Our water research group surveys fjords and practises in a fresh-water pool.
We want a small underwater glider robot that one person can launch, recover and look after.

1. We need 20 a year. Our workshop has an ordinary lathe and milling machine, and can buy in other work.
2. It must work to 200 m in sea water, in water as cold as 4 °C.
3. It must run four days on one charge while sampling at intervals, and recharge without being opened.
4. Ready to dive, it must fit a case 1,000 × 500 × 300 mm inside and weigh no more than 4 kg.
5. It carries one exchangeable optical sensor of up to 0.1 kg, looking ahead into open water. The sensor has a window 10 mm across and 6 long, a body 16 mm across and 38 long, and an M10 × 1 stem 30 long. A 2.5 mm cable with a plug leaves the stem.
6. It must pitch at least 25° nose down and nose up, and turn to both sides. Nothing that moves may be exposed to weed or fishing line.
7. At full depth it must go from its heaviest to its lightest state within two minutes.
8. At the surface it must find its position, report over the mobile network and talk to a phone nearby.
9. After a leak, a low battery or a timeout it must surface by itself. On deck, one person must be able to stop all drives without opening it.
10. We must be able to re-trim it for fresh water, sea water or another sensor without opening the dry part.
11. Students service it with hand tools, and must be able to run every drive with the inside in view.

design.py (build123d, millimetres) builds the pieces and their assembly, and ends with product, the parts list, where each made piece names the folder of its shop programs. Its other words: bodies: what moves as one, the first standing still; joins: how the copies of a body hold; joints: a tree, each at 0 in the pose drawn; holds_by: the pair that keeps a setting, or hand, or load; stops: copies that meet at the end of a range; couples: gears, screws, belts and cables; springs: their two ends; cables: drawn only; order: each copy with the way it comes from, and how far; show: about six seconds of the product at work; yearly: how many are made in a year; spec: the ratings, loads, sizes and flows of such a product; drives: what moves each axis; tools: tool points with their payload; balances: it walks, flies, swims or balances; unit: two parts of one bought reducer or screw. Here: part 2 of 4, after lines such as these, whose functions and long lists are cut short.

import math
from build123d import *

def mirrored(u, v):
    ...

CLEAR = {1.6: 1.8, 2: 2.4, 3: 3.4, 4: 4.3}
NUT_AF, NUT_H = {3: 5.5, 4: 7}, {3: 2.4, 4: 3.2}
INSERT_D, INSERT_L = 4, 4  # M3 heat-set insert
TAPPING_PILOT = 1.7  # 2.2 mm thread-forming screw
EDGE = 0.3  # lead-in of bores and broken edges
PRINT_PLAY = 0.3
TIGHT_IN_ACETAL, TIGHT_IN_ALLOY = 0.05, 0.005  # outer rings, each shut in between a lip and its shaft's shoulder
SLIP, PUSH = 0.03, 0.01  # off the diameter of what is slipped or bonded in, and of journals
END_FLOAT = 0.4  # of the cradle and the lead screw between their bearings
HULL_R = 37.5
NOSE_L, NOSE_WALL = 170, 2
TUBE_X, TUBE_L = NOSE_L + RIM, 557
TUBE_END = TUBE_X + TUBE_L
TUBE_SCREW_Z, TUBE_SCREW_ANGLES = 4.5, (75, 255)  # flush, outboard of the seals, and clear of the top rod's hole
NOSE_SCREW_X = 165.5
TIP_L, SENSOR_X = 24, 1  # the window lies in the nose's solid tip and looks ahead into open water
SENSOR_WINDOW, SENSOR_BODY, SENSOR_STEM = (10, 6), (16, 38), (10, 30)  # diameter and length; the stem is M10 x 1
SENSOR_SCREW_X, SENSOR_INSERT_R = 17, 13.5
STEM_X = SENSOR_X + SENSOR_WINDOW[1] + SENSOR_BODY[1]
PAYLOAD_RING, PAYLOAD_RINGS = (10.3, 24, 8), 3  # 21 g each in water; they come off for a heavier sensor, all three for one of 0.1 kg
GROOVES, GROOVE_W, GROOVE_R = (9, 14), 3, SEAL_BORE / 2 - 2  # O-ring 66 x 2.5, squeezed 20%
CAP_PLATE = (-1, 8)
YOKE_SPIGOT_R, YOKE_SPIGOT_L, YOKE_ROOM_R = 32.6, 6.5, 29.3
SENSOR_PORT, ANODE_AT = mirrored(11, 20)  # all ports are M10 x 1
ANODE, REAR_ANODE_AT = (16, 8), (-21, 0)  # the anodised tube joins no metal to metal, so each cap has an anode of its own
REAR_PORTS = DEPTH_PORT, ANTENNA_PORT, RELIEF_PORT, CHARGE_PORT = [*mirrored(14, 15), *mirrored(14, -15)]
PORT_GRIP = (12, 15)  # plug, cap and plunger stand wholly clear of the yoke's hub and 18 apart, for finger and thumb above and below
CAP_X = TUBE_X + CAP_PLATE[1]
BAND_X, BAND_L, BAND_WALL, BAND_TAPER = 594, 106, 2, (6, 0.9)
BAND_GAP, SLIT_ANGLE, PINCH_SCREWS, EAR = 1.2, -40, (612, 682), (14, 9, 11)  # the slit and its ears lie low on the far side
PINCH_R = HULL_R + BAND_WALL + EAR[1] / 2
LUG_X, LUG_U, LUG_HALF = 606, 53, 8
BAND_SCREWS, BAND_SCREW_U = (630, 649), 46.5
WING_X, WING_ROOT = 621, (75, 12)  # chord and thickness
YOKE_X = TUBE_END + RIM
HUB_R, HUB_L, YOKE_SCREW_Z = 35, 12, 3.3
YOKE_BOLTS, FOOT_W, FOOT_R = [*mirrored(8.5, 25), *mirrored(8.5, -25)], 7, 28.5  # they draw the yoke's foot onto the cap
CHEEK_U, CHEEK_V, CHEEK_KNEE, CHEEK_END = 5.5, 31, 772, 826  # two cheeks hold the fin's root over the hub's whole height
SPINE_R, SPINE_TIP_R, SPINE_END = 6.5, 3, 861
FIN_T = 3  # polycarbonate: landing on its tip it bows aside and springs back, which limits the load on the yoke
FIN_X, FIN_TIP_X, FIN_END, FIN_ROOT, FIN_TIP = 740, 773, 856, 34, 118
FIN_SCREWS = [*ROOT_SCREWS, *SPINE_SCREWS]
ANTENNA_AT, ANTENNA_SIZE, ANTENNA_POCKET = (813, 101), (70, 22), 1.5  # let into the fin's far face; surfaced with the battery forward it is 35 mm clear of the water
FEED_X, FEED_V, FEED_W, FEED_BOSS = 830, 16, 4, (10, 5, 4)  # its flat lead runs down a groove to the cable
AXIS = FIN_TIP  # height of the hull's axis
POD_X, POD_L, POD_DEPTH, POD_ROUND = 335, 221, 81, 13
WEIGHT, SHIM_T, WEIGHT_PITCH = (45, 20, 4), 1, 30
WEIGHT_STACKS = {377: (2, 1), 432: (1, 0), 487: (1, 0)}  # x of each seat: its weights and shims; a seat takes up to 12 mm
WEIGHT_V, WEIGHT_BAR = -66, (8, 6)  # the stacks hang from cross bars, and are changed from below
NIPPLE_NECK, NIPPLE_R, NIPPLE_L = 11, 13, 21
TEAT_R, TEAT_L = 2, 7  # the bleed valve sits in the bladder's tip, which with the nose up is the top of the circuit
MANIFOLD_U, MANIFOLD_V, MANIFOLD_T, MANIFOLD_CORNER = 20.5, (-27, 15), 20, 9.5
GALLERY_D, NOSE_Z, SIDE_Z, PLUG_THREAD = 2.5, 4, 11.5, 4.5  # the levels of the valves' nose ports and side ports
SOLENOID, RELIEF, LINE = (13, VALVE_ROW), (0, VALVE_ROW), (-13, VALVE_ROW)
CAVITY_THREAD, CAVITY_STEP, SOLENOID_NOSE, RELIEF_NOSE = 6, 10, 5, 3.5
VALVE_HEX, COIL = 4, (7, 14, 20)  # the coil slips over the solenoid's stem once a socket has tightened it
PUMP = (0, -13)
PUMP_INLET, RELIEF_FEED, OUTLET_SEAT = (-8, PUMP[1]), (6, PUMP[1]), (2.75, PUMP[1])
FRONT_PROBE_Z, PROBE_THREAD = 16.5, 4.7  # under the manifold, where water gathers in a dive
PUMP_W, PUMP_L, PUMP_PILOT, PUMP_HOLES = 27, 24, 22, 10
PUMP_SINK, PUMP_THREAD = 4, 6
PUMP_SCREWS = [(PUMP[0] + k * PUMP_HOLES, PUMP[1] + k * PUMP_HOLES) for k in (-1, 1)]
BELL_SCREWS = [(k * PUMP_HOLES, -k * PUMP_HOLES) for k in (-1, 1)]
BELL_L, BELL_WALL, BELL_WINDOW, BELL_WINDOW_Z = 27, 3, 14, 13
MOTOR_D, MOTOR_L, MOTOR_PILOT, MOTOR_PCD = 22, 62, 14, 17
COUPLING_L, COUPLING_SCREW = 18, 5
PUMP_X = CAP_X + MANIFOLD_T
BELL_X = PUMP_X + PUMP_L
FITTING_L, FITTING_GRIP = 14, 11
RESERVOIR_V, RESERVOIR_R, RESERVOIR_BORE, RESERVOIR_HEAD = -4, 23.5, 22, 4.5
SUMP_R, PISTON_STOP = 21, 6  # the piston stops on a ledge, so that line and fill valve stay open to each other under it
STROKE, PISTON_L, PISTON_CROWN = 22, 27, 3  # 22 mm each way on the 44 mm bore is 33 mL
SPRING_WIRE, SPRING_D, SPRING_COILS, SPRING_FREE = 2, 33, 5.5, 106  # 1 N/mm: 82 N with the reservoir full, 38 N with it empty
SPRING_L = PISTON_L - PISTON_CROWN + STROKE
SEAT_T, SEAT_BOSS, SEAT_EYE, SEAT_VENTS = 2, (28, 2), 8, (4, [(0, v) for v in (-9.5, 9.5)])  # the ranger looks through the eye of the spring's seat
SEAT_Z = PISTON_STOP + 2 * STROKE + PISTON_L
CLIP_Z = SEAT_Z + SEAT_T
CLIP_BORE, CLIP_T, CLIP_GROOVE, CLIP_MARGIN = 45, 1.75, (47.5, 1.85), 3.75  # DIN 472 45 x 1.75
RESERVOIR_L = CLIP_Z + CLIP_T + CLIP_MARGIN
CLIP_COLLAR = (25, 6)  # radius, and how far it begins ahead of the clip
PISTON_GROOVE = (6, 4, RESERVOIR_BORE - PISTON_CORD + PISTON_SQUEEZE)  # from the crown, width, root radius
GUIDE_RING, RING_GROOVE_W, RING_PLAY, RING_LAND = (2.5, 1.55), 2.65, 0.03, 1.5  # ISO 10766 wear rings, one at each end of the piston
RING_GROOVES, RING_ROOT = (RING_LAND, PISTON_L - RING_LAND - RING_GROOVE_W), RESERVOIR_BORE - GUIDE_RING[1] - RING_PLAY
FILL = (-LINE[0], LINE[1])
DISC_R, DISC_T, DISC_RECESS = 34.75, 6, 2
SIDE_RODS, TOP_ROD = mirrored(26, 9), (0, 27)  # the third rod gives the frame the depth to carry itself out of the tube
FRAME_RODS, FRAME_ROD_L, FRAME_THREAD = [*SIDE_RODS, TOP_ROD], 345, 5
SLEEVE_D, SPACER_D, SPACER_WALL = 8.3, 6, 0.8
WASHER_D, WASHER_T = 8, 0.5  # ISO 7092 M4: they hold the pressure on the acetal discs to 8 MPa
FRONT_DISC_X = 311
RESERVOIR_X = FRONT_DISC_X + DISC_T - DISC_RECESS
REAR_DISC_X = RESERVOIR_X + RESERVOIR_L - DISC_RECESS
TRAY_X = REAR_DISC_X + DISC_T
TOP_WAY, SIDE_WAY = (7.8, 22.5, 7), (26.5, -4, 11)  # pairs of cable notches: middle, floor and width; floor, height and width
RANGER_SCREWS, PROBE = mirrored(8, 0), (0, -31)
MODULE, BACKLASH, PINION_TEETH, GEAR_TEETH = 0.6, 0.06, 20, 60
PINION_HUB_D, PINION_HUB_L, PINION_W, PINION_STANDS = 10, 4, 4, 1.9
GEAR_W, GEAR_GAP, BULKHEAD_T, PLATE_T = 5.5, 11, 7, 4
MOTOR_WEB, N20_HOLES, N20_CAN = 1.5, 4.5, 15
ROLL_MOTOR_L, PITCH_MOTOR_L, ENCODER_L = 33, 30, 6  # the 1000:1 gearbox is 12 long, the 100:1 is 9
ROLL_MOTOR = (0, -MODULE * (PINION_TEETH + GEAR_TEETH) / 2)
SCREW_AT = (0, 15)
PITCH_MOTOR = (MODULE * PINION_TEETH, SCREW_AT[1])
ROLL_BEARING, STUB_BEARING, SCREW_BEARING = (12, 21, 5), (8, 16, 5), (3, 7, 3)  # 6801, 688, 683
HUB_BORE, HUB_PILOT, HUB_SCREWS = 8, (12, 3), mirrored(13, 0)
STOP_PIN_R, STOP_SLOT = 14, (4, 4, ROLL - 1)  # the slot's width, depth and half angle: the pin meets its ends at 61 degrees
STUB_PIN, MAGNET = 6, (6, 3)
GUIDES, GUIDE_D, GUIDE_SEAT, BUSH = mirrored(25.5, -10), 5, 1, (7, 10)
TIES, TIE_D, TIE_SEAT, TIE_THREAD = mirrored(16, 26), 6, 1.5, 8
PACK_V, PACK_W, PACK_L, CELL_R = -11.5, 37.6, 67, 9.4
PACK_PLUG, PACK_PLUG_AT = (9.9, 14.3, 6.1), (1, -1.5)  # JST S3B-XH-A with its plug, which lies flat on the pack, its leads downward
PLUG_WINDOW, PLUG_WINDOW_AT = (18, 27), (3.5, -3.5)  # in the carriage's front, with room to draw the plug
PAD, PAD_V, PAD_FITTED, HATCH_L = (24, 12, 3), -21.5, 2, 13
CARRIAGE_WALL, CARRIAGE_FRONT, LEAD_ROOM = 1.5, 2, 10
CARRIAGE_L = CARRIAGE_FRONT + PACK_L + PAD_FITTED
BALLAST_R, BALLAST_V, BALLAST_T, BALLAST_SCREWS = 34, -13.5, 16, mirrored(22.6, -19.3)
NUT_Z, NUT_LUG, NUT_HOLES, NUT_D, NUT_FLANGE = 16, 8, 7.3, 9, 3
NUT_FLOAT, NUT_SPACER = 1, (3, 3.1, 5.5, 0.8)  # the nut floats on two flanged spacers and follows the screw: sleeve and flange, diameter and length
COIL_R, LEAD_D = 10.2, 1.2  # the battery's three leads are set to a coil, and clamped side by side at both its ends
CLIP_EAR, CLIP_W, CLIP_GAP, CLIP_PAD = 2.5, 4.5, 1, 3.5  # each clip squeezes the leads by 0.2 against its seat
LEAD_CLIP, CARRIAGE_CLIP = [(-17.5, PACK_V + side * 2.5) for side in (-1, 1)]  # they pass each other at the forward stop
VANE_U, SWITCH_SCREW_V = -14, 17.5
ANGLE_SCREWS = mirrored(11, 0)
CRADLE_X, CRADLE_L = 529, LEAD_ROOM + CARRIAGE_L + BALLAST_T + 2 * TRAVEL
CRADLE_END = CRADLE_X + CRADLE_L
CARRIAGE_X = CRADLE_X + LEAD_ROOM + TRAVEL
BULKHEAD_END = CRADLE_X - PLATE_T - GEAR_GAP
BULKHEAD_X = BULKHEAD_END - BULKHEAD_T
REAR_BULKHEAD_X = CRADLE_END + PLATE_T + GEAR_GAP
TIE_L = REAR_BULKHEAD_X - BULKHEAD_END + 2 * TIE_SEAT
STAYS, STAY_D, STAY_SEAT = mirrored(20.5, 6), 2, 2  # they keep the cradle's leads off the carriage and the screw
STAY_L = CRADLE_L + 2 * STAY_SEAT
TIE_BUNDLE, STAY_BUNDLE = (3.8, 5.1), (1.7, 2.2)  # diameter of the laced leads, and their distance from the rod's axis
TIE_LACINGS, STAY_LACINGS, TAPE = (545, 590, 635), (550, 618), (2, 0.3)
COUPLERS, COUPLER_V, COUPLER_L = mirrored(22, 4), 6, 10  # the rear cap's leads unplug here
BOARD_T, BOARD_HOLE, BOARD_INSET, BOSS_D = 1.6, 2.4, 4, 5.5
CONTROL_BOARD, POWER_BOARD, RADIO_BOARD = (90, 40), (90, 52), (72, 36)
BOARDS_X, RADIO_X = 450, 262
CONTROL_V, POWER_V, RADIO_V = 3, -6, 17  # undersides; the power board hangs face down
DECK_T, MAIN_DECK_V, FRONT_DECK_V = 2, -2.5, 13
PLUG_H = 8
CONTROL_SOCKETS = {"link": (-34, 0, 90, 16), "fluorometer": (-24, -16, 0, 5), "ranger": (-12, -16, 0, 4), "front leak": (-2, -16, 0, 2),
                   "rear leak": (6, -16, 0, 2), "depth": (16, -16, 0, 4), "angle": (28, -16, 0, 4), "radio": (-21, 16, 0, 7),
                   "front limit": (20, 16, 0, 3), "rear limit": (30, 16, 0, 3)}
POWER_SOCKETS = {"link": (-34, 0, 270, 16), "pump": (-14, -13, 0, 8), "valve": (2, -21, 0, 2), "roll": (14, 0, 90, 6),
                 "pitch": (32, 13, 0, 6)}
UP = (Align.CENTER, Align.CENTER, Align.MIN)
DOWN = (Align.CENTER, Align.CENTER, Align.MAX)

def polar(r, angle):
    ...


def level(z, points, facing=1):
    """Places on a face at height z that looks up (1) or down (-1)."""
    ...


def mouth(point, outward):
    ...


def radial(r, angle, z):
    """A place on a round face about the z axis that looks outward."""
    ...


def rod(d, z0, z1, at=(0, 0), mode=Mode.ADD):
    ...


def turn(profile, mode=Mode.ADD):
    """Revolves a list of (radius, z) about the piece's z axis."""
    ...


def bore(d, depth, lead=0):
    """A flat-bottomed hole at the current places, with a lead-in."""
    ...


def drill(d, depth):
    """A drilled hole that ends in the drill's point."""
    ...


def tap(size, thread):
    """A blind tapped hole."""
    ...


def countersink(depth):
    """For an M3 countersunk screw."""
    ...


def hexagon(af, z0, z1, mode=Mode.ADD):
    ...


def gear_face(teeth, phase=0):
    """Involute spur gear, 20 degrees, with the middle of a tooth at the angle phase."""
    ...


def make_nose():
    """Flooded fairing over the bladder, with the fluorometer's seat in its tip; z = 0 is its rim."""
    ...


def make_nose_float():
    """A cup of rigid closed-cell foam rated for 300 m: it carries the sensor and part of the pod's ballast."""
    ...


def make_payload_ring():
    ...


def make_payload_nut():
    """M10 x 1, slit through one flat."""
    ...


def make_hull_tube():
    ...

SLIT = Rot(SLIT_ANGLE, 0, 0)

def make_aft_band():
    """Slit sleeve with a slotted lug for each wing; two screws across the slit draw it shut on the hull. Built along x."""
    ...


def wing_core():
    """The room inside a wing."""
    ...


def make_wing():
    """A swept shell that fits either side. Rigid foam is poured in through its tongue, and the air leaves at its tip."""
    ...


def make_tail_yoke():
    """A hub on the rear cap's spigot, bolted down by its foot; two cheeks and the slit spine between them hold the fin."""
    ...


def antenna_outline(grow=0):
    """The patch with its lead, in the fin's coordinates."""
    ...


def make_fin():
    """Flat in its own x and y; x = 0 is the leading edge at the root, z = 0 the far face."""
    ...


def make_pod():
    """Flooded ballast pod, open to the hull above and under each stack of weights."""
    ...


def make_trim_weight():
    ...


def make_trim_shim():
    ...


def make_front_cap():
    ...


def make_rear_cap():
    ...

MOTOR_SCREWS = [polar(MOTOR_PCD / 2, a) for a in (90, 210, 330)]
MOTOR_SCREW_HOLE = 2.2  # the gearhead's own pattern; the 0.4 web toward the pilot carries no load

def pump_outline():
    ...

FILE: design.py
def make_motor_bell():
    """Centres the gearmotor on the pump; the window reaches the coupling's screws."""
    outline = pump_outline()
    with BuildPart() as bell:
        extrude(outline, BELL_L)
        with level(0, [(0, 0)], -1):
            bore(PUMP_PILOT, BELL_L - BELL_WALL, EDGE)
        with level(BELL_L, [(0, 0)]):
            bore(MOTOR_PILOT, BELL_WALL)
        with level(BELL_L, MOTOR_SCREWS):
            bore(MOTOR_SCREW_HOLE, BELL_WALL)
        with level(BELL_L, BELL_SCREWS):
            bore(CLEAR[3], BELL_L)
        with Locations(mouth((PUMP_W / 2, 0, BELL_WINDOW_Z), (1, 0, 0))):
            bore(BELL_WINDOW, PUMP_W)
    return bell.part


RESERVOIR_PORTS = [(u, v - RESERVOIR_V) for u, v in (LINE, FILL)]
CLIP_GROOVE_Z, COLLAR_Z = CLIP_Z + CLIP_T - CLIP_GROOVE[1], CLIP_Z - CLIP_COLLAR[1]
RESERVOIR_OUTSIDE = [(RESERVOIR_R - 0.5, 0), (RESERVOIR_R, 0.5), (RESERVOIR_R, COLLAR_Z), (CLIP_COLLAR[0], COLLAR_Z + 1.5),
                     (CLIP_COLLAR[0], RESERVOIR_L - DISC_RECESS - 0.1), (RESERVOIR_R, RESERVOIR_L - DISC_RECESS - 0.1), (RESERVOIR_R, RESERVOIR_L)]
RESERVOIR_INSIDE = [(CLIP_BORE / 2, RESERVOIR_L), (CLIP_BORE / 2, SEAT_Z), (RESERVOIR_BORE, SEAT_Z - 1.8), (RESERVOIR_BORE, PISTON_STOP),
                    (SUMP_R, PISTON_STOP), (SUMP_R, RESERVOIR_HEAD)]
PISTON_R, SPRING_ROOM_R, SKIRT_R, SKIRT_Z = RESERVOIR_BORE - 0.15, SPRING_D / 2 + 0.75, 19.2, 11.5
PISTON_INSIDE = [(SKIRT_R, PISTON_L), (SKIRT_R, SKIRT_Z + 2), (SPRING_ROOM_R, SKIRT_Z), (SPRING_ROOM_R, PISTON_CROWN)]
PISTON_PROFILE = [(0, 0), (PISTON_R - EDGE, 0), (PISTON_R, EDGE), (PISTON_R, PISTON_L - EDGE), (PISTON_R - EDGE, PISTON_L), *PISTON_INSIDE, (0, PISTON_CROWN)]
PISTON_GROOVES = [PISTON_GROOVE, *[(z, RING_GROOVE_W, RING_ROOT) for z in RING_GROOVES]]
SEAT_R = CLIP_BORE / 2 - 0.05
SEAT_PROFILE = [(SEAT_EYE / 2, -SEAT_BOSS[1]), (SEAT_BOSS[0] / 2 - 0.5, -SEAT_BOSS[1]), (SEAT_BOSS[0] / 2, 0.5 - SEAT_BOSS[1]), (SEAT_BOSS[0] / 2, 0),
                (SEAT_R - EDGE, 0), (SEAT_R, EDGE), (SEAT_R, SEAT_T), (SEAT_EYE / 2, SEAT_T)]


def make_reservoir():
    """The piston's O-ring passes the clip's groove in a wider mouth, then meets a 15 degree lead-in."""
    with BuildPart() as cup:
        turn([(0, 0), *RESERVOIR_OUTSIDE, *RESERVOIR_INSIDE, (0, RESERVOIR_HEAD)])
        rod(CLIP_GROOVE[0], CLIP_GROOVE_Z, CLIP_Z + CLIP_T, mode=Mode.SUBTRACT)
        with level(0, RESERVOIR_PORTS, -1):
            bore(5, RESERVOIR_HEAD)
    return cup.part


def make_piston():
    """Of the reservoir's own alloy, so that the cold leaves the squeeze as it is; only its guide rings and its seal touch the bore."""
    with BuildPart() as piston:
        turn(PISTON_PROFILE)
        for z, wide, root in PISTON_GROOVES:
            turn([(root, z), (RESERVOIR_R, z), (RESERVOIR_R, z + wide), (root, z + wide)], Mode.SUBTRACT)
    return piston.part


def make_piston_spring():
    """At its length with the piston at mid-stroke."""
    with BuildPart() as spring:
        rod(SPRING_D, 0, SPRING_L)
        rod(SPRING_D - 2 * SPRING_WIRE, 0, SPRING_L, mode=Mode.SUBTRACT)
    return spring.part


def make_spring_seat():
    """Lies against the circlip, stops the piston and carries the ranger; z = 0 is the spring's face."""
    with BuildPart() as seat:
        turn(SEAT_PROFILE)
        for d, places in (SEAT_VENTS, (2, RANGER_SCREWS)):
            with level(SEAT_T, places):
                bore(d, SEAT_T + SEAT_BOSS[1])
    return seat.part


# ================================================================ Frame
def disc_outline(side_ways):
    """A frame disc with its cable notches."""
    with BuildSketch() as outline:
        Circle(DISC_R)
        with Locations(*mirrored(TOP_WAY[0], TOP_WAY[1] + 10)):
            SlotOverall(20, TOP_WAY[2], rotation=90, mode=Mode.SUBTRACT)
        if side_ways:
            with Locations(*mirrored(SIDE_WAY[0] + 10, SIDE_WAY[1])):
                RectangleRounded(20, SIDE_WAY[2], 3.5, mode=Mode.SUBTRACT)
    return outline.sketch


DISC_WINDOWS = [(10.5, mirrored(-LINE[0], LINE[1])), (2 * RESERVOIR_BORE, [(0, RESERVOIR_V)])]
DISC_SEAT_D = 2 * RESERVOIR_R + 0.15


def make_reservoir_disc():
    """One at each end of the reservoir, recess toward it; the pump motor's end lies in the front one."""
    outline = disc_outline(True)
    with BuildPart() as disc:
        extrude(outline, DISC_T)
        with level(DISC_T, [(0, RESERVOIR_V)]):
            bore(DISC_SEAT_D, DISC_RECESS, EDGE)
        for d, places in [*DISC_WINDOWS, (CLEAR[4], FRAME_RODS)]:
            with level(DISC_T, places):
                bore(d, DISC_T)
    return disc.part


RESERVOIR_SPACER_X, MAIN_SPACER_X = FRONT_DISC_X + DISC_T + WASHER_T, TRAY_X + WASHER_T
FRONT_SPACER_L = FRONT_DISC_X - WASHER_T - CAP_X
RESERVOIR_SPACER_L, MAIN_SPACER_L = REAR_DISC_X - WASHER_T - RESERVOIR_SPACER_X, BULKHEAD_X - WASHER_T - MAIN_SPACER_X
WASHER_XS = [x - WASHER_T for x in (FRONT_DISC_X, RESERVOIR_SPACER_X, REAR_DISC_X, MAIN_SPACER_X, BULKHEAD_X)]


def spacer(length):
    """One on each rod; the three are faced as a set, within 0.02 of each other."""
    with BuildPart() as tube:
        rod(SPACER_D, 0, length)
        rod(SPACER_D - 2 * SPACER_WALL, 0, length, mode=Mode.SUBTRACT)
    return tube.part


def make_front_spacer():
    return spacer(FRONT_SPACER_L)


def make_reservoir_spacer():
    return spacer(RESERVOIR_SPACER_L)


def make_main_spacer():
    return spacer(MAIN_SPACER_L)


def board_holes(size):
    return [(kx * (size[0] / 2 - BOARD_INSET), ky * (size[1] / 2 - BOARD_INSET)) for kx in (-1, 1) for ky in (-1, 1)]


def tray(length, deck_v):
    """A deck between two sleeves that go over the side spacers. Built along x from its middle, z = 0 on the hull's axis."""
    u, v = SIDE_RODS[1]
    low, high = min(v, deck_v), max(v, deck_v + DECK_T)
    with BuildPart() as body:
        with BuildSketch(Plane.YZ):
            with Locations(*SIDE_RODS):
                Circle(SLEEVE_D / 2)
        extrude(amount=length / 2, both=True)
        with Locations((0, 0, deck_v)):
            Box(length, 2 * u + DECK_T, DECK_T, align=UP)
        with level(low, [(0, side * u) for side in (-1, 1)]):
            Box(length, DECK_T, high - low, align=UP)
        with level(deck_v, mirrored(0.2 * length, 0)):
            Box(0.3 * length, 32, DECK_T, align=UP, mode=Mode.SUBTRACT)
        with BuildSketch(Plane.YZ):
            with Locations(*SIDE_RODS):
                Circle((SPACER_D + PRINT_PLAY) / 2)
        extrude(amount=length / 2, both=True, mode=Mode.SUBTRACT)
    return body.part


def board_bosses(size, v, height, facing):
    with level(v, board_holes(size), facing):
        Cylinder(BOSS_D / 2, height, align=DOWN)
        bore(TAPPING_PILOT, height)


def make_front_tray():
    blank = tray(RADIO_BOARD[0], FRONT_DECK_V)
    with BuildPart() as body:
        add(blank)
        board_bosses(RADIO_BOARD, RADIO_V, RADIO_V - FRONT_DECK_V, 1)
    return body.part


def make_main_tray():
    blank = tray(POWER_BOARD[0], MAIN_DECK_V)
    with BuildPart() as body:
        add(blank)
        board_bosses(CONTROL_BOARD, CONTROL_V, CONTROL_V - MAIN_DECK_V, 1)
        board_bosses(POWER_BOARD, POWER_V, MAIN_DECK_V + DECK_T - POWER_V, -1)
    return body.part


def bare_board(size):
    with BuildPart() as board:
        with BuildSketch():
            RectangleRounded(*size, 2)
            with Locations(*board_holes(size)):
                Circle(BOARD_HOLE / 2, mode=Mode.SUBTRACT)
        extrude(amount=BOARD_T)
    return board.part


def make_control_board():
    return bare_board(CONTROL_BOARD)


def make_power_board():
    return bare_board(POWER_BOARD)


def make_radio_board():
    return bare_board(RADIO_BOARD)


# ================================================================ Roll and pitch
BULKHEAD_WINDOWS, BULKHEAD_LIP = (17, mirrored(21, -10)), 3
MOTOR_POCKET = (14.5, 12.5, 2.1)


def n20_screws(place):
    return [(place[0] + side * N20_HOLES, place[1]) for side in (-1, 1)]


def n20_holes(z, place, depth):
    with level(z, [place]):
        bore(4, depth)
    with level(z, n20_screws(place)):
        bore(CLEAR[1.6], depth)


def bulkhead(bearing):
    """The face at z = BULKHEAD_T looks at the cradle."""
    outline = disc_outline(False)
    with BuildPart() as disc:
        extrude(outline, BULKHEAD_T)
        with level(BULKHEAD_T, [(0, 0)]):
            bore(bearing[1] - TIGHT_IN_ACETAL, bearing[2], EDGE)
            bore(bearing[1] - BULKHEAD_LIP, BULKHEAD_T)
        with level(BULKHEAD_T, TIES):
            bore(TIE_D + 0.1, TIE_SEAT)
            bore(CLEAR[3], BULKHEAD_T)
        with level(BULKHEAD_T, BULKHEAD_WINDOWS[1]):
            bore(BULKHEAD_WINDOWS[0], BULKHEAD_T)
    return disc.part


def stop_slot():
    with BuildSketch() as slot:
        SlotArc(Edge.make_circle(STOP_PIN_R, start_angle=90 - STOP_SLOT[2], end_angle=90 + STOP_SLOT[2]), STOP_SLOT[0])
    return slot.sketch


def motor_pocket():
    with BuildSketch() as pocket:
        with Locations(ROLL_MOTOR):
            RectangleRounded(*MOTOR_POCKET)
    return pocket.sketch


def make_roll_bulkhead():
    blank, slot, pocket = bulkhead(ROLL_BEARING), stop_slot(), motor_pocket()
    with BuildPart() as disc:
        add(blank)
        extrude(Pos(0, 0, BULKHEAD_T) * slot, STOP_SLOT[1], dir=(0, 0, -1), mode=Mode.SUBTRACT)
        extrude(pocket, BULKHEAD_T - MOTOR_WEB, mode=Mode.SUBTRACT)
        n20_holes(BULKHEAD_T, ROLL_MOTOR, MOTOR_WEB)
        with level(BULKHEAD_T, FRAME_RODS):
            bore(CLEAR[4], BULKHEAD_T)
    return disc.part


def make_rear_bulkhead():
    blank = bulkhead(STUB_BEARING)
    with BuildPart() as disc:
        add(blank)
        with level(BULKHEAD_T, [*ANGLE_SCREWS, *COUPLERS, PROBE]):
            bore(2, BULKHEAD_T)
    return disc.part


def make_cage_tie():
    with BuildPart() as tie:
        rod(TIE_D, 0, TIE_L)
        chamfer(tie.edges().filter_by(GeomType.CIRCLE), EDGE)
        with Locations(mouth((0, 0, 0), (0, 0, -1)), mouth((0, 0, TIE_L), (0, 0, 1))):
            tap(3, TIE_THREAD)
    return tie.part


GEAR_Z, SHOULDER_R, JOURNAL_R = GEAR_GAP - GEAR_W, 7.25, (ROLL_BEARING[0] - PUSH) / 2
GEAR_HUB_PROFILE = [(HUB_BORE / 2 + 0.5, -ROLL_BEARING[2]), (JOURNAL_R - EDGE, -ROLL_BEARING[2]), (JOURNAL_R, EDGE - ROLL_BEARING[2]),
                    (JOURNAL_R, 0), (SHOULDER_R, 0), (SHOULDER_R, GEAR_GAP), (HUB_PILOT[0] / 2 - 0.015, GEAR_GAP),
                    (HUB_PILOT[0] / 2 - 0.015, GEAR_GAP + HUB_PILOT[1] - EDGE), (HUB_PILOT[0] / 2 - EDGE, GEAR_GAP + HUB_PILOT[1]),
                    (HUB_BORE / 2 + 0.5, GEAR_GAP + HUB_PILOT[1]), (HUB_BORE / 2, GEAR_GAP + HUB_PILOT[1] - 0.5), (HUB_BORE / 2, 0.5 - ROLL_BEARING[2])]


def make_roll_gear():
    """Gear and hollow front journal in one; z = 0 is the bearing's shoulder."""
    with BuildPart() as gear:
        extrude(Pos(0, 0, GEAR_Z) * gear_face(GEAR_TEETH), GEAR_W, dir=(0, 0, 1))
        rod(2 * SHOULDER_R - 1, GEAR_Z, GEAR_GAP, mode=Mode.SUBTRACT)
        turn(GEAR_HUB_PROFILE)
        with level(GEAR_GAP, [*HUB_SCREWS, (0, STOP_PIN_R)]):
            bore(3, GEAR_W)
    return gear.part


PINION_BORE = 3.02


def make_pinion():
    """Roll pinion and both pitch gears; an M2 set screw bears on the shaft's flat."""
    with BuildPart() as pinion:
        rod(PINION_HUB_D, 0, PINION_HUB_L)
        extrude(Pos(0, 0, PINION_HUB_L) * gear_face(PINION_TEETH), PINION_W, dir=(0, 0, 1))
        with level(0, [(0, 0)], -1):
            bore(PINION_BORE, PINION_HUB_L + PINION_W, 0.2)
        with Locations(mouth((PINION_HUB_D / 2, 0, PINION_HUB_L / 2), (1, 0, 0))):
            bore(2, PINION_HUB_D / 2)
    return pinion.part


STUB_PIN_R, STUB_R, STUB_END = (STUB_PIN - SLIP) / 2, (STUB_BEARING[0] - PUSH) / 2, GEAR_GAP + STUB_BEARING[2]
STUB_PROFILE = [(0, -PLATE_T + 0.2), (STUB_PIN_R - EDGE, -PLATE_T + 0.2), (STUB_PIN_R, -PLATE_T + 0.8), (STUB_PIN_R, 0), (5, 0),
                (5, GEAR_GAP - END_FLOAT), (STUB_R, GEAR_GAP - END_FLOAT), (STUB_R, STUB_END - 0.2), (STUB_R - 0.2, STUB_END), (0, STUB_END)]


def make_roll_stub():
    """Rear journal, bonded into its plate; the angle sensor's magnet sits in its end."""
    with BuildPart() as stub:
        turn(STUB_PROFILE)
        with level(STUB_END, [(0, 0)]):
            bore(MAGNET[0] + 0.1, MAGNET[1])
    return stub.part


PLATE_WINDOWS, SCREW_LIP_D = (8, mirrored(13.5, -8.5)), 5.5


def plate_outline(hand):
    """The front plate has an apron that keeps the battery's coiled lead from the roll gears."""
    half = [(12, -26), (31.7, -13), (17.5, 21.5)] if hand > 0 else [(32.5, -15), (17.5, 21.5)]
    with BuildSketch() as outline:
        Polygon(*half, *[(-u, v) for u, v in half[::-1]], align=None)
        fillet(outline.vertices(), 5)
    return outline.sketch


def cradle_plate(hand):
    """The face at z = PLATE_T looks at the carriage: aft on the front plate (hand 1), forward on the rear one (-1)."""
    outline = plate_outline(hand)
    with BuildPart() as plate:
        extrude(outline, PLATE_T)
        with level(PLATE_T, GUIDES):
            bore(GUIDE_D + 0.02, GUIDE_SEAT)
        with level(0, GUIDES, -1):
            countersink(PLATE_T)
        with level(PLATE_T, [SCREW_AT]):
            bore(SCREW_BEARING[1] - TIGHT_IN_ALLOY, SCREW_BEARING[2], 0.2)
            bore(SCREW_LIP_D, PLATE_T)
        with level(PLATE_T, [(hand * VANE_U, SWITCH_SCREW_V)]):
            bore(2, PLATE_T)
        with level(PLATE_T, STAYS):
            drill(STAY_D + 0.1, STAY_SEAT + EDGE)
    return plate.part


def make_front_plate():
    blank = cradle_plate(1)
    with BuildPart() as plate:
        add(blank)
        with level(0, [(0, 0)], -1):
            bore(HUB_PILOT[0], PLATE_T, EDGE)
        with level(PLATE_T, HUB_SCREWS):
            bore(CLEAR[3], PLATE_T)
        with level(PLATE_T, [LEAD_CLIP]):
            bore(2, PLATE_T)
    return plate.part


PITCH_MOTOR_ON_PLATE = (-PITCH_MOTOR[0], PITCH_MOTOR[1])


def motor_step():
    with BuildSketch() as step:
        with Locations((PITCH_MOTOR_ON_PLATE[0] - 4, PITCH_MOTOR_ON_PLATE[1] + 3)):
            RectangleRounded(22, 18, MOTOR_POCKET[2])
    return step.sketch


def make_rear_plate():
    blank, step = cradle_plate(-1), motor_step()
    with BuildPart() as plate:
        add(blank)
        with level(0, [(0, 0)], -1):
            bore(STUB_PIN, PLATE_T, EDGE)
        with level(PLATE_T, PLATE_WINDOWS[1]):
            bore(PLATE_WINDOWS[0], PLATE_T)
        extrude(Pos(0, 0, MOTOR_WEB) * step, PLATE_T, mode=Mode.SUBTRACT)
        n20_holes(MOTOR_WEB, PITCH_MOTOR_ON_PLATE, MOTOR_WEB)
    return plate.part


BUSH_SEATS = (-LEAD_ROOM, CARRIAGE_L - BUSH[1])
NUT_SCREWS = mirrored(NUT_HOLES, SCREW_AT[1])
CLIP_REACH = -COIL_R - LEAD_CLIP[0]
CLIP_L = CLIP_EAR + CLIP_REACH + 3.5


def make_carriage():
    """Sleeve round the battery; its forward horns are the front stop and keep room for the coiled lead.

    With the weight off and the carriage forward, the pack slides aft and drops out through the hatch."""
    room = PACK_W + 2 * PRINT_PLAY
    top = PACK_V + room / 2 + CARRIAGE_WALL
    with BuildPart() as carriage:
        with BuildSketch():
            with Locations((0, PACK_V)):
                RectangleRounded(room + 2 * CARRIAGE_WALL, room + 2 * CARRIAGE_WALL, CELL_R + PRINT_PLAY + CARRIAGE_WALL)
        extrude(amount=CARRIAGE_L)
        for z, long in ((BUSH_SEATS[0], LEAD_ROOM + 6), (BUSH_SEATS[1], BUSH[1])):
            with level(z, GUIDES):
                Cylinder(BUSH[0] / 2 + 1.5, long, align=UP)
            with level(max(z, 0), mirrored(GUIDES[1][0] - 4, GUIDES[1][1])):
                Box(6, 8, long + min(z, 0), align=UP)
        with level(BUSH_SEATS[1], BALLAST_SCREWS):
            Cylinder(INSERT_D, BUSH[1], align=UP)
        with Locations((0, top - 1, NUT_Z)):
            Box(2 * NUT_HOLES + 6, SCREW_AT[1] + 7.5 - top, NUT_LUG, align=(Align.CENTER, Align.MIN, Align.MIN))
        with Locations((VANE_U, top - 2, 5 - LEAD_ROOM)):
            Box(1.2, 7.5, LEAD_ROOM + CARRIAGE_L + BALLAST_T - 10, align=(Align.CENTER, Align.MIN, Align.MIN))  # breaks the limit switches' beams
        with BuildSketch(Plane.XY.offset(CARRIAGE_FRONT)):
            with Locations((0, PACK_V)):
                RectangleRounded(room, room, CELL_R + PRINT_PLAY)
        extrude(amount=PACK_L + BALLAST_T, mode=Mode.SUBTRACT)
        with BuildSketch(Plane.YZ):
            with Locations((PACK_V, CARRIAGE_L / 2 - 4.5)):
                RectangleRounded(20, 40, 6)
        extrude(amount=room, both=True, mode=Mode.SUBTRACT)
        for v, wide in ((PACK_V, room), (BALLAST_SCREWS[0][1] - INSERT_D + EDGE, 2 * room)):
            with Locations((0, v, CARRIAGE_L)):
                Box(wide, room, HATCH_L, align=(Align.CENTER, Align.MAX, Align.MAX), mode=Mode.SUBTRACT)
        with BuildSketch():
            with Locations((PLUG_WINDOW_AT[0], PACK_V + PLUG_WINDOW_AT[1])):
                RectangleRounded(*PLUG_WINDOW, 3)
        extrude(amount=CARRIAGE_FRONT, mode=Mode.SUBTRACT)
        with Locations((CARRIAGE_CLIP[0] - CLIP_EAR, CARRIAGE_CLIP[1], 0)):
            Box(CLIP_L, CLIP_W, CLIP_PAD, align=(Align.MIN, Align.CENTER, Align.MAX))  # the seat of the leads' clip
        with level(-CLIP_PAD, [CARRIAGE_CLIP], -1):
            bore(TAPPING_PILOT, CLIP_PAD + CARRIAGE_FRONT / 2)  # blind, so that the screw cannot meet the pack
        with level(CARRIAGE_L, GUIDES):
            bore(BUSH[0] + PRINT_PLAY, CARRIAGE_L + LEAD_ROOM)
        with level(CARRIAGE_L, BALLAST_SCREWS):
            bore(INSERT_D, INSERT_L + 1.5)
        with level(NUT_Z, [SCREW_AT], -1):
            bore(NUT_D + NUT_FLOAT, NUT_LUG, EDGE)
        with level(NUT_Z, NUT_SCREWS, -1):
            bore(TAPPING_PILOT, NUT_LUG)
    return carriage.part


def ballast_outline():
    with BuildSketch() as outline:
        Circle(BALLAST_R)
        with Locations((0, BALLAST_V)):
            Rectangle(3 * BALLAST_R, BALLAST_R, align=(Align.CENTER, Align.MAX), mode=Mode.INTERSECT)
        fillet(outline.vertices(), 2)
    return outline.sketch


def make_carriage_weight():
    """Closes the battery's sleeve and puts the moving mass low."""
    outline = ballast_outline()
    with BuildPart() as weight:
        extrude(outline, BALLAST_T)
        with level(BALLAST_T, BALLAST_SCREWS):
            countersink(BALLAST_T)
    return weight.part


# ================================================================ Bought parts
def socket_screw(d, length, head):
    """z = 0 is the face that bears on the work, or the top of a countersunk or set screw."""
    head_d, key = {1.6: (3, 1.5), 2: (3.8, 1.5), 3: (5.5, 2.5)}[d]
    with BuildPart() as screw:
        rod(d, -length, 0)
        chamfer(screw.edges().sort_by(Axis.Z)[0], 0.12 * d)
        if head == "cap":
            rod(head_d, 0, d)
            hexagon(key, 0.45 * d, d, Mode.SUBTRACT)
        elif head == "button":
            turn([(0, 0), (2.85, 0), (2.85, 0.3), (2.3, 1.1), (1.3, 1.65), (0, 1.65)])
            hexagon(2, 0.65, 1.65, Mode.SUBTRACT)
        elif head == "flat":
            Cone(d / 2, 3.36, 1.86, align=DOWN)
            hexagon(2, -1.3, 0, Mode.SUBTRACT)
        else:
            hexagon({2: 0.9, 3: 1.5}[d], -0.4 * length, 0, Mode.SUBTRACT)
    return screw.part

def tapping_screw(length):
    with BuildPart() as screw:
        turn([(0, -length), (0.2, -length), (1.1, 1.76 - length), (1.1, 0), (2.1, 0), (2.1, 1.05), (1.4, 1.8), (0, 1.8)])
        with Locations((0, 0, 1.8)):
            Box(2.2, 0.5, 0.9, align=DOWN, mode=Mode.SUBTRACT)
            Box(0.5, 2.2, 0.9, align=DOWN, mode=Mode.SUBTRACT)
    return screw.part


def hex_nut(d, collar=0):
    with BuildPart() as nut:
        hexagon(NUT_AF[d], 0, NUT_H[d])
        if collar:
            rod(NUT_AF[d] - 0.4, NUT_H[d], collar)
        rod(d, 0, 2 * d, mode=Mode.SUBTRACT)
    return nut.part


def ring(inner, outer, z0, z1):
    with BuildPart() as part:
        rod(outer, z0, z1)
        if inner:
            rod(inner, z0, z1, mode=Mode.SUBTRACT)
    return part.part


def o_ring(inner, cord):
    with BuildPart() as part:
        Torus((inner + cord) / 2, cord / 2)
    return part.part


def bearing_rings(size):
    inner, outer, wide = size
    race = inner + 0.32 * (outer - inner)
    return ring(inner, race, 0, wide), ring(race + 0.1, outer, 0, wide)


def port_unit(shank, collar, steps, window=0):
    """An M10 x 1 bulkhead unit with its own face seal: collar, hexagon, then steps of (diameter, length)."""
    with BuildPart() as unit:
        rod(10, -shank, 0)
        rod(16, 0, collar)
        hexagon(14, collar, collar + 5)
        z = collar + 5
        for d, long in steps:
            rod(d, z, z + long)
            z += long
        if steps:
            fillet(unit.edges().sort_by(Axis.Z)[-1], 1)
        if window:
            with level(z, [(0, 0)]):
                bore(window, 1)
    return unit.part


def fluorometer():
    """z = 0 is its window; its cable leaves by the stem."""
    with BuildPart() as sensor:
        z = 0
        for d, long in (SENSOR_WINDOW, SENSOR_BODY, SENSOR_STEM):
            rod(d, z, z + long)
            z += long
        chamfer(sensor.edges().filter_by(GeomType.CIRCLE).sort_by(Axis.Z)[0], 0.5)
    return sensor.part


def antenna():
    """Potted film antennas on a flat lead, in the fin's coordinates."""
    outline = antenna_outline(-0.2)
    with BuildPart() as film:
        extrude(Pos(0, 0, ANTENNA_POCKET) * outline, ANTENNA_POCKET, dir=(0, 0, -1))
        with Locations((FEED_X - FIN_X, FEED_V + FEED_BOSS[1] / 2, 0)):
            Box(*FEED_BOSS, align=DOWN)
    return film.part


def circlip():
    """As it lies in its groove, with the gap upward."""
    r = CLIP_GROOVE[0] / 2
    with BuildPart() as clip:
        with BuildSketch():
            Circle(r)
            with Locations((0, 0.9)):
                Circle(r - 3.4, mode=Mode.SUBTRACT)
            with Locations(*mirrored(6, r - 5)):
                Circle(3.2)
                Circle(1.25, mode=Mode.SUBTRACT)
            with Locations((0, r)):
                Rectangle(6.4, 16, mode=Mode.SUBTRACT)
        extrude(amount=CLIP_T)
    return clip.part


def ear_clamp(r, wide, ear):
    """Drawn shut on a neck of that radius."""
    with BuildPart() as clamp:
        rod(2 * r + 0.8, -wide / 2, wide / 2)
        with Locations((0, -r - ear[1] / 2 + 0.55, 0)):
            Box(*ear, wide)
        rod(2 * r - 0.4, -wide / 2, wide / 2, mode=Mode.SUBTRACT)
    return clamp.part


def bleed_valve():
    """Its barbed stem points to -z; drawn with its cap on."""
    with BuildPart() as valve:
        turn([(0, -TEAT_L), (TEAT_R - 0.2, -TEAT_L), (TEAT_R + 0.3, 0.8 - TEAT_L), (TEAT_R + 0.3, 1.3 - TEAT_L), (TEAT_R, 1.3 - TEAT_L), (TEAT_R, 0), (0, 0)])
        hexagon(7, 0, 2.5)
        rod(5, 2.5, 6)
    return valve.part


def guide_ring():
    """Cut through once, so that it opens to go into its groove."""
    wide, thick = GUIDE_RING
    with BuildPart() as band:
        rod(2 * (RING_ROOT + thick), -wide / 2, wide / 2)
        rod(2 * RING_ROOT, -wide / 2, wide / 2, mode=Mode.SUBTRACT)
        Box(1.5, RESERVOIR_R, wide, align=(Align.CENTER, Align.MIN, Align.CENTER), mode=Mode.SUBTRACT)
    return band.part


def cartridge(thread, nose, af, steps):
    """A screw-in valve: one port at its nose and one at its waist; steps of (diameter, length) over its hexagon."""
    with BuildPart() as valve:
        rod(nose - 0.03, -CAVITY_STEP - 4, -CAVITY_STEP)
        rod(nose - 0.5, -CAVITY_STEP, 1 - CAVITY_THREAD)
        rod(thread, 1 - CAVITY_THREAD, 0)
        hexagon(af, 0, VALVE_HEX)
        z = VALVE_HEX
        for d, long in steps:
            rod(d, z, z + long)
            z += long
        chamfer(valve.edges().sort_by(Axis.Z)[-1], 0.5)
    return valve.part


def solenoid_coil():
    inner, outer, long = COIL
    with BuildPart() as coil:
        rod(outer, 0, long)
        rod(inner + 0.1, 0, long - 1.5, mode=Mode.SUBTRACT)
        rod(CLEAR[4], 0, long, mode=Mode.SUBTRACT)
    return coil.part


def fill_valve():
    """Shuts itself when the hose is taken off; drawn with its cap on."""
    with BuildPart() as valve:
        rod(5, -4, 0)
        hexagon(8, 0, 7)
        rod(6.5, 7, FITTING_L)
        chamfer(valve.edges().sort_by(Axis.Z)[-1], 0.5)
    return valve.part


def push_fitting():
    with BuildPart() as fitting:
        rod(5, -4, 0)
        hexagon(8, 0, 5)
        rod(7.6, 5, FITTING_L)
        rod(4, FITTING_L - FITTING_GRIP, FITTING_L, mode=Mode.SUBTRACT)
        rod(2.5, -4, FITTING_L, mode=Mode.SUBTRACT)
    return fitting.part


def flat_shaft(d, z0, z1, flat_from):
    """A shaft with a flat 0.5 deep toward +x."""
    with BuildPart() as shaft:
        rod(d, z0, z1)
        with Locations((d / 2, 0, flat_from)):
            Box(1, d, z1 - flat_from, align=UP, mode=Mode.SUBTRACT)
    return shaft.part


def pump_body():
    outline = pump_outline()
    with BuildPart() as pump:
        extrude(outline, PUMP_L)
        rod(PUMP_PILOT - 0.03, PUMP_L, PUMP_L + 2)
        rod(4.06, PUMP_L - 10, PUMP_L + 2, mode=Mode.SUBTRACT)
        with level(PUMP_L, [(u - PUMP[0], v - PUMP[1]) for u, v in PUMP_SCREWS]):
            bore(CLEAR[3], PUMP_L)
            bore(5.8, PUMP_SINK)
        with level(PUMP_L, BELL_SCREWS):
            bore(3, 10)
        with level(0, [(0, 0), (PUMP_INLET[0], 0)], -1):
            bore(GALLERY_D, 6)
        with BuildSketch():
            SlotCenterPoint((RELIEF_FEED[0] / 2, 0), (RELIEF_FEED[0], 0), GALLERY_D)
        extrude(amount=2, mode=Mode.SUBTRACT)
    return pump.part


def pump_motor_case():
    """z = 0 is the flange; the shaft points to +z."""
    with BuildPart() as motor:
        rod(MOTOR_D, -26, 0)
        rod(MOTOR_D - 1, -27, -26)
        rod(MOTOR_D, -MOTOR_L, -27)
        rod(MOTOR_PILOT - 0.03, 0, 2)
        rod(4.06, -8, 2, mode=Mode.SUBTRACT)
        with level(0, MOTOR_SCREWS):
            bore(2, 4)
    return motor.part


def coupling():
    with BuildPart() as part:
        rod(12, -COUPLING_L / 2, COUPLING_L / 2)
        for z in (-1.5, 0, 1.5):
            turn([(4, z - 0.25), (7, z - 0.25), (7, z + 0.25), (4, z + 0.25)], Mode.SUBTRACT)
        rod(4.02, -COUPLING_L / 2, COUPLING_L / 2, mode=Mode.SUBTRACT)
        with Locations(*[mouth((6, 0, side * COUPLING_SCREW), (1, 0, 0)) for side in (-1, 1)]):
            bore(3, 6)
    return part.part


def n20_case(length):
    """Gearbox, can and encoder; z = 0 is the flange."""
    back = ENCODER_L - length
    with BuildPart() as motor:
        rod(12, back, back + N20_CAN)
        Box(14, 10, 2 * length, mode=Mode.INTERSECT)
        Box(12, 10, -back - N20_CAN, align=DOWN)
        with Locations((0, 0, back)):
            Box(12, 10, 1.5, align=DOWN)
        rod(9, -length, back - 1.5)
        rod(3.98, 0, 0.7)
        rod(3.06, -5, 0.7, mode=Mode.SUBTRACT)
        with level(0, n20_screws((0, 0))):
            bore(1.6, 2.2)
    return motor.part


SCREW_THREAD_L = 100


def lead_screw():
    """6 x 1 with machined ends; z = 0 is the front shoulder."""
    drive_end = flat_shaft(SCREW_BEARING[0] - PUSH, CRADLE_L - END_FLOAT, CRADLE_L + PLATE_T + 9, CRADLE_L + PLATE_T + 1)
    with BuildPart() as screw:
        rod(SCREW_BEARING[0] - PUSH, -SCREW_BEARING[2], 0)
        rod(4, 0, CRADLE_L - END_FLOAT)
        rod(6, 2, SCREW_THREAD_L)
        add(drive_end)
    return screw.part


def lead_nut():
    with BuildPart() as nut:
        with BuildSketch():
            SlotOverall(2 * NUT_HOLES + 6.5, 11.5)
            with Locations(*mirrored(NUT_HOLES, 0)):
                Circle((NUT_SPACER[0] + NUT_FLOAT) / 2, mode=Mode.SUBTRACT)
        extrude(amount=-NUT_FLANGE)
        rod(NUT_D, 0, NUT_LUG + 1)
        rod(6.06, -NUT_FLANGE, NUT_LUG + 1, mode=Mode.SUBTRACT)
    return nut.part


def nut_spacer():
    d, long, flange_d, flange_t = NUT_SPACER
    with BuildPart() as sleeve:
        rod(d, 0, long)
        rod(flange_d, long, long + flange_t)
        rod(2.3, 0, long + flange_t, mode=Mode.SUBTRACT)
    return sleeve.part


def lead_clip():
    """Clamps three leads side by side; its origin is its screw."""
    with BuildPart() as clip:
        with Locations((-CLIP_EAR, 0, 0)):
            Box(CLIP_L, CLIP_W, CLIP_EAR, align=(Align.MIN, Align.CENTER, Align.MIN))
        with Locations((CLIP_REACH, 0, 0)):
            Box(3 * LEAD_D + 0.2, CLIP_W, CLIP_GAP, align=UP, mode=Mode.SUBTRACT)
        rod(CLEAR[2], 0, CLIP_EAR, mode=Mode.SUBTRACT)
    return clip.part


def guide_rod():
    with BuildPart() as shaft:
        rod(GUIDE_D, -GUIDE_SEAT, CRADLE_L + GUIDE_SEAT)
        chamfer(shaft.edges().filter_by(GeomType.CIRCLE), 0.2)
        with Locations(mouth((0, 0, -GUIDE_SEAT), (0, 0, -1)), mouth((0, 0, CRADLE_L + GUIDE_SEAT), (0, 0, 1))):
            bore(3, 7)
    return shaft.part


def battery_pack():
    """Four sleeved cells between two end trays, and a side-entry socket with its plug in front."""
    pitch = PACK_W - 2 * CELL_R
    with BuildPart() as pack:
        with BuildSketch(Plane.XY, Plane.XY.offset(PACK_L - 2)):
            RectangleRounded(PACK_W, PACK_W, CELL_R)
        extrude(amount=2)
        with GridLocations(pitch, pitch, 2, 2):
            Cylinder(CELL_R - 0.2, PACK_L, align=UP)
        Box(pitch, pitch, PACK_L, align=UP)
        with Locations((*PACK_PLUG_AT, 0)):
            Box(*PACK_PLUG, align=DOWN)
    return pack.part


def battery_pad():
    with BuildPart() as pad:
        Box(*PAD, align=DOWN)
    return pad.part


def coupler(ways):
    """A through connector; its origin is its screw."""
    with BuildPart() as part:
        with Locations((0, COUPLER_V / 2, 0)):
            Box(10, COUPLER_V + 6, 2, align=UP)
        with Locations((0, COUPLER_V, 0)):
            Box((ways - 1) * 2 + 3.9, 4.5, COUPLER_L, align=UP)
        rod(CLEAR[2], 0, 2, mode=Mode.SUBTRACT)
    return part.part


def lacing(rod_d, bundle_d, apart):
    """Tape hitched round a rod, and knotted over the leads that lie beside it toward +x."""
    slope = math.degrees(math.acos((rod_d - bundle_d) / 2 / apart))
    with BuildPart() as tape:
        with BuildSketch():
            for grow, mode in ((TAPE[1], Mode.ADD), (0, Mode.SUBTRACT)):
                (a, b), (c, e) = polar(rod_d / 2 + grow, slope), polar(bundle_d / 2 + grow, slope)
                Circle(rod_d / 2 + grow, mode=mode)
                with Locations((apart, 0)):
                    Circle(bundle_d / 2 + grow, mode=mode)
                Polygon((a, -b), (apart + c, -e), (apart + c, e), (a, b), align=None, mode=mode)
            Circle(rod_d / 2 + TAPE[1])
            Circle(rod_d / 2, mode=Mode.SUBTRACT)
        extrude(amount=TAPE[0] / 2, both=True)
    return tape.part


def limit_switch():
    """Slotted light barrier; its origin is its screw."""
    with BuildPart() as switch:
        with Locations((0, -5.2, 0)):
            Box(10, 5, 9, align=UP)
        with Locations((0, -0.3, 0)):
            Box(5, 5.4, 2, align=UP)
        with Locations((0, -5.2, 3.5)):
            Box(3.2, 6, 9, align=UP, mode=Mode.SUBTRACT)
        rod(CLEAR[2], 0, 2, mode=Mode.SUBTRACT)
    return switch.part


def sensor_module(size, holes, chip=0):
    """A small potted sensor board; its chip looks through the wall that it is screwed to."""
    with BuildPart() as module:
        with BuildSketch():
            RectangleRounded(*size, 1.5)
            with Locations(*holes):
                Circle(CLEAR[2] / 2, mode=Mode.SUBTRACT)
        extrude(amount=2)
        if chip:
            Box(chip, chip, 1, align=DOWN)
    return module.part


def jst_socket(ways, pitch=2, size=(3.9, 4.5)):
    """A keyed top-entry header with its plug."""
    with BuildPart() as socket:
        Box((ways - 1) * pitch + size[0], size[1], PLUG_H - 2, align=UP)
        Box((ways - 1) * pitch + size[0] - 1, size[1] - 1, PLUG_H, align=UP)
        with Locations((0, size[1] / 2, 2)):
            Box(max((ways - 2) * pitch, 1), 1, PLUG_H - 4, align=UP, mode=Mode.SUBTRACT)
    return socket.part


def jst_side_socket(ways):
    with BuildPart() as socket:
        Box((ways - 1) * 2 + 3.9, 7.6, 4.8, align=UP)
        with Locations((0, -2, 0.6)):
            Box((ways - 1) * 2 + 2.9, 7.6, 3.6, align=UP)
    return socket.part


# ================================================================ Places
def spot(x, u=0, v=0):
    return [x, u, AXIS + v]


def aft(x, u=0, v=0):
    return Plane(spot(x, u, v), (0, 1, 0), (1, 0, 0)).location


def fore(x, u=0, v=0):
    return Plane(spot(x, u, v), (0, -1, 0), (-1, 0, 0)).location


def above(x, u=0, v=0):
    return Pos(*spot(x, u, v))


def below(x, u=0, v=0):
    return above(x, u, v) * Rot(180, 0, 0)


def spin(angle):
    return Rot(0, 0, angle)


def seated(board, socket):
    x, y, angle, _ = socket
    return board * Pos(x, y, BOARD_T) * spin(angle)


HALF_TOOTH = 180 / PINION_TEETH
CONTROL_AT, POWER_AT, RADIO_AT = above(BOARDS_X, 0, CONTROL_V), below(BOARDS_X, 0, POWER_V), above(RADIO_X, 0, RADIO_V)
BOARDS = [(CONTROL_AT, CONTROL_BOARD), (POWER_AT, POWER_BOARD), (RADIO_AT, RADIO_BOARD)]
SOCKETS = [(board, place, socket) for board, place, table in (("Control board-1", CONTROL_AT, CONTROL_SOCKETS), ("Power board-1", POWER_AT, POWER_SOCKETS))
           for socket in table.values()]
CAP_OUT_X = TUBE_X + CAP_PLATE[0]
PISTON_X, SEAT_X = RESERVOIR_X + PISTON_STOP + STROKE, RESERVOIR_X + SEAT_Z
RANGER_AT = aft(SEAT_X + SEAT_T, 0, RESERVOIR_V)
BLADDER_X = CAP_OUT_X - NIPPLE_NECK
ANODES = [fore(CAP_OUT_X, *ANODE_AT), aft(YOKE_X, *REAR_ANODE_AT)]
LEAD_CLIPS = [aft(CRADLE_X, *LEAD_CLIP), fore(CARRIAGE_X - CLIP_PAD, *CARRIAGE_CLIP) * spin(180)]
COUPLING_AT = aft(BELL_X + BELL_WINDOW_Z, *PUMP)
OIL_LINE_X = PUMP_X + FITTING_L - FITTING_GRIP
OIL_LINE_L = RESERVOIR_X - PUMP_X - 2 * (FITTING_L - FITTING_GRIP)
ROLL_MOTOR_X, PITCH_MOTOR_X = BULKHEAD_END - MOTOR_WEB, CRADLE_END + PLATE_T - MOTOR_WEB
PINIONS = [aft(BULKHEAD_END + PINION_STANDS, *ROLL_MOTOR) * spin(HALF_TOOTH),
           aft(CRADLE_END + PLATE_T + PINION_STANDS, *PITCH_MOTOR),
           aft(CRADLE_END + PLATE_T + PINION_STANDS, *SCREW_AT) * spin(180 - HALF_TOOTH)]
SWITCHES = [aft(CRADLE_X, VANE_U, SWITCH_SCREW_V), fore(CRADLE_END, VANE_U, SWITCH_SCREW_V)]
STERN_X = REAR_BULKHEAD_X + BULKHEAD_T
PROBES = [below(CAP_X + FRONT_PROBE_Z, 0, MANIFOLD_V[0]) * spin(90), aft(STERN_X, *PROBE)]
WINGS = [below(WING_X, -LUG_U), above(WING_X, LUG_U)]
BAND_BOLTS = [(x, side * BAND_SCREW_U) for x in BAND_SCREWS for side in (-1, 1)]
PINCHES = [above(x) * SLIT * Pos(0, PINCH_R, 0) for x in PINCH_SCREWS]
FIN_AT = above(FIN_X, FIN_T / 2) * Rot(90, 0, 0)
WEIGHTS = [below(x, 0, WEIGHT_V - k * WEIGHT[2]) for x, (weights, _) in WEIGHT_STACKS.items() for k in range(weights)]
SHIMS = [below(x, 0, WEIGHT_V - weights * WEIGHT[2] - k * SHIM_T) for x, (weights, shims) in WEIGHT_STACKS.items() for k in range(shims)]
STACK_SCREWS = [below(x + side * WEIGHT_PITCH / 2, 0, WEIGHT_V - weights * WEIGHT[2] - shims * SHIM_T)
                for x, (weights, shims) in WEIGHT_STACKS.items() for side in (-1, 1)]
SIDEWAYS = Rot(0, 90, 0)


def laced(rods, xs, angle):
    return [aft(x, u, v) * spin(angle if u > 0 else 180 - angle) for u, v in rods for x in xs]


def sockets_of(ways):
    header = jst_socket(ways)
    return [seated(place, socket) * header for _, place, socket in SOCKETS if socket[3] == ways]


if __name__ == "__main__":
    cap_seal, face_seal, port_seal = o_ring(66, 2.5), o_ring(10, 1.5), o_ring(4, 1)
    wing, core, disc, tie, pinion = make_wing(), wing_core(), make_reservoir_disc(), make_cage_tie(), make_pinion()
    trim_weight, trim_shim, payload_ring, floating_spacer = make_trim_weight(), make_trim_shim(), make_payload_ring(), nut_spacer()
    frame_rod, shaft, bush, insert = ring(0, 4, -FRAME_ROD_L, 0), guide_rod(), ring(GUIDE_D + 0.05, BUSH[0], 0, BUSH[1]), ring(3, INSERT_D, -INSERT_L, 0)
    fitting, switch, probe = push_fitting(), limit_switch(), sensor_module((14, 5), [(0, 0)])
    anode, clip, wear_ring, spacer_washer = ring(CLEAR[3], ANODE[0], 0, ANODE[1]), lead_clip(), guide_ring(), ring(CLEAR[4], WASHER_D, 0, WASHER_T)
    front_spacer, reservoir_spacer, main_spacer = make_front_spacer(), make_reservoir_spacer(), make_main_spacer()
    n20_shaft, stay = flat_shaft(3, -5, 10, 2), ring(0, STAY_D, -STAY_L, 0)
    tie_lacing, stay_lacing = lacing(TIE_D, *TIE_BUNDLE), lacing(STAY_D, *STAY_BUNDLE)
    roll_rings, stub_rings, screw_rings = bearing_rings(ROLL_BEARING), bearing_rings(STUB_BEARING), bearing_rings(SCREW_BEARING)
    m3_nut, m4_nut, m4_washer = hex_nut(3), hex_nut(4, 5), ring(4.3, 9, 0, 0.8)
    board_screw, nut_screw = tapping_screw(6.5), tapping_screw(9.5)
    m1_6x3, m2x6, m2x4_set, m3x3_set, m3x4_set = (socket_screw(*s) for s in ((1.6, 3, "cap"), (2, 6, "cap"), (2, 4, "set"), (3, 3, "set"), (3, 4, "set")))
    cap_screw = {length: socket_screw(3, length, "cap") for length in (6, 12, 16, 25, 35)}
    gear_screw = socket_screw(3, 8, "button")
    flat = {length: socket_screw(3, length, "flat") for length in (6, 8, 12, 20)}
    assembly = Compound(children=[
        aft(TUBE_X) * make_hull_tube(),  # Hull tube-1
        aft(TUBE_X) * make_front_cap(),  # Front cap-1
        fore(TUBE_END) * make_rear_cap(),  # Rear cap-1
        *[end * Pos(0, 0, z + GROOVE_W / 2) * cap_seal for end in (aft(TUBE_X), fore(TUBE_END)) for z in GROOVES],  # Cap seal
        *[aft(x) * radial(HULL_R, angle, 0) * flat[6] for x in (TUBE_X + TUBE_SCREW_Z, TUBE_END - TUBE_SCREW_Z) for angle in TUBE_SCREW_ANGLES],  # Tube screw
        aft(NOSE_L) * make_nose(),  # Nose-1
        aft(NOSE_L) * make_nose_float(),  # Nose float-1
        above(NOSE_SCREW_X, 0, HULL_R) * cap_screw[6],  # Nose top screw-1
        below(NOSE_SCREW_X, 0, -HULL_R) * flat[6],  # Nose keel screw-1
        aft(SENSOR_X) * fluorometer(),  # Fluorometer-1
        below(SENSOR_SCREW_X, 0, -SENSOR_INSERT_R) * insert,  # Sensor insert-1
        below(SENSOR_SCREW_X, 0, -SENSOR_BODY[0] / 2 - 6) * socket_screw(3, 6, "set"),  # Sensor screw-1
        *[aft(STEM_X + k * PAYLOAD_RING[2]) * payload_ring for k in range(PAYLOAD_RINGS)],  # Payload ring
        aft(STEM_X + PAYLOAD_RINGS * PAYLOAD_RING[2]) * make_payload_nut(),  # Payload nut-1
        fore(CAP_OUT_X, *SENSOR_PORT) * port_unit(9, 12, [(12, 12)]),  # Sensor connector-1
        *[place * anode for place in ANODES],  # Anode
        *[place * Pos(0, 0, ANODE[1]) * cap_screw[12] for place in ANODES],  # Anode screw
        aft(YOKE_X, *DEPTH_PORT) * port_unit(9, YOKE_SPIGOT_L, [], 4),  # Depth sensor-1
        aft(YOKE_X, *ANTENNA_PORT) * port_unit(9, YOKE_SPIGOT_L, [PORT_GRIP]),  # Antenna connector-1
        aft(YOKE_X, *CHARGE_PORT) * port_unit(9, YOKE_SPIGOT_L, [PORT_GRIP]),  # Charging connector-1
        aft(YOKE_X, *RELIEF_PORT) * port_unit(9, YOKE_SPIGOT_L, [PORT_GRIP], 5),  # Hull relief valve-1
        above(BAND_X) * make_aft_band(),  # Aft band-1
        *[place * Pos(0, 0, -EAR[2] / 2) * Rot(180, 0, 0) * cap_screw[12] for place in PINCHES],  # Pinch screw
        *[place * Pos(0, 0, EAR[2] / 2 - NUT_H[3]) * m3_nut for place in PINCHES],  # Pinch nut
        *[place * wing for place in WINGS],  # Wing
        *[place * core for place in WINGS],  # Wing core
        *[above(x, u, LUG_HALF) * cap_screw[16] for x, u in BAND_BOLTS],  # Band screw
        *[below(x, u, NUT_H[3] + 0.4 - LUG_HALF) * m3_nut for x, u in BAND_BOLTS],  # Band nut
        aft(YOKE_X) * make_tail_yoke(),  # Tail yoke-1
        above(YOKE_X + YOKE_SCREW_Z, 0, HUB_R) * cap_screw[6],  # Yoke top screw-1
        below(YOKE_X + YOKE_SCREW_Z, 0, -HUB_R) * socket_screw(3, 6, "button"),  # Yoke keel screw-1
        *[aft(YOKE_X + HUB_L, *p) * cap_screw[16] for p in YOKE_BOLTS],  # Yoke bolt
        FIN_AT * make_fin(),  # Fin-1
        FIN_AT * antenna(),  # Antenna-1
        *[aft(x) * mouth((-CHEEK_U, v, 0), (-1, 0, 0)) * flat[12] for x, v in FIN_SCREWS],  # Fin screw
        *[aft(x) * mouth((SPINE_R - NUT_H[3] - 0.4, v, 0), (1, 0, 0)) * m3_nut for x, v in FIN_SCREWS],  # Fin nut
        above(POD_X) * make_pod(),  # Pod-1
        *[place * trim_weight for place in WEIGHTS],  # Trim weight
        *[place * trim_shim for place in SHIMS],  # Trim shim
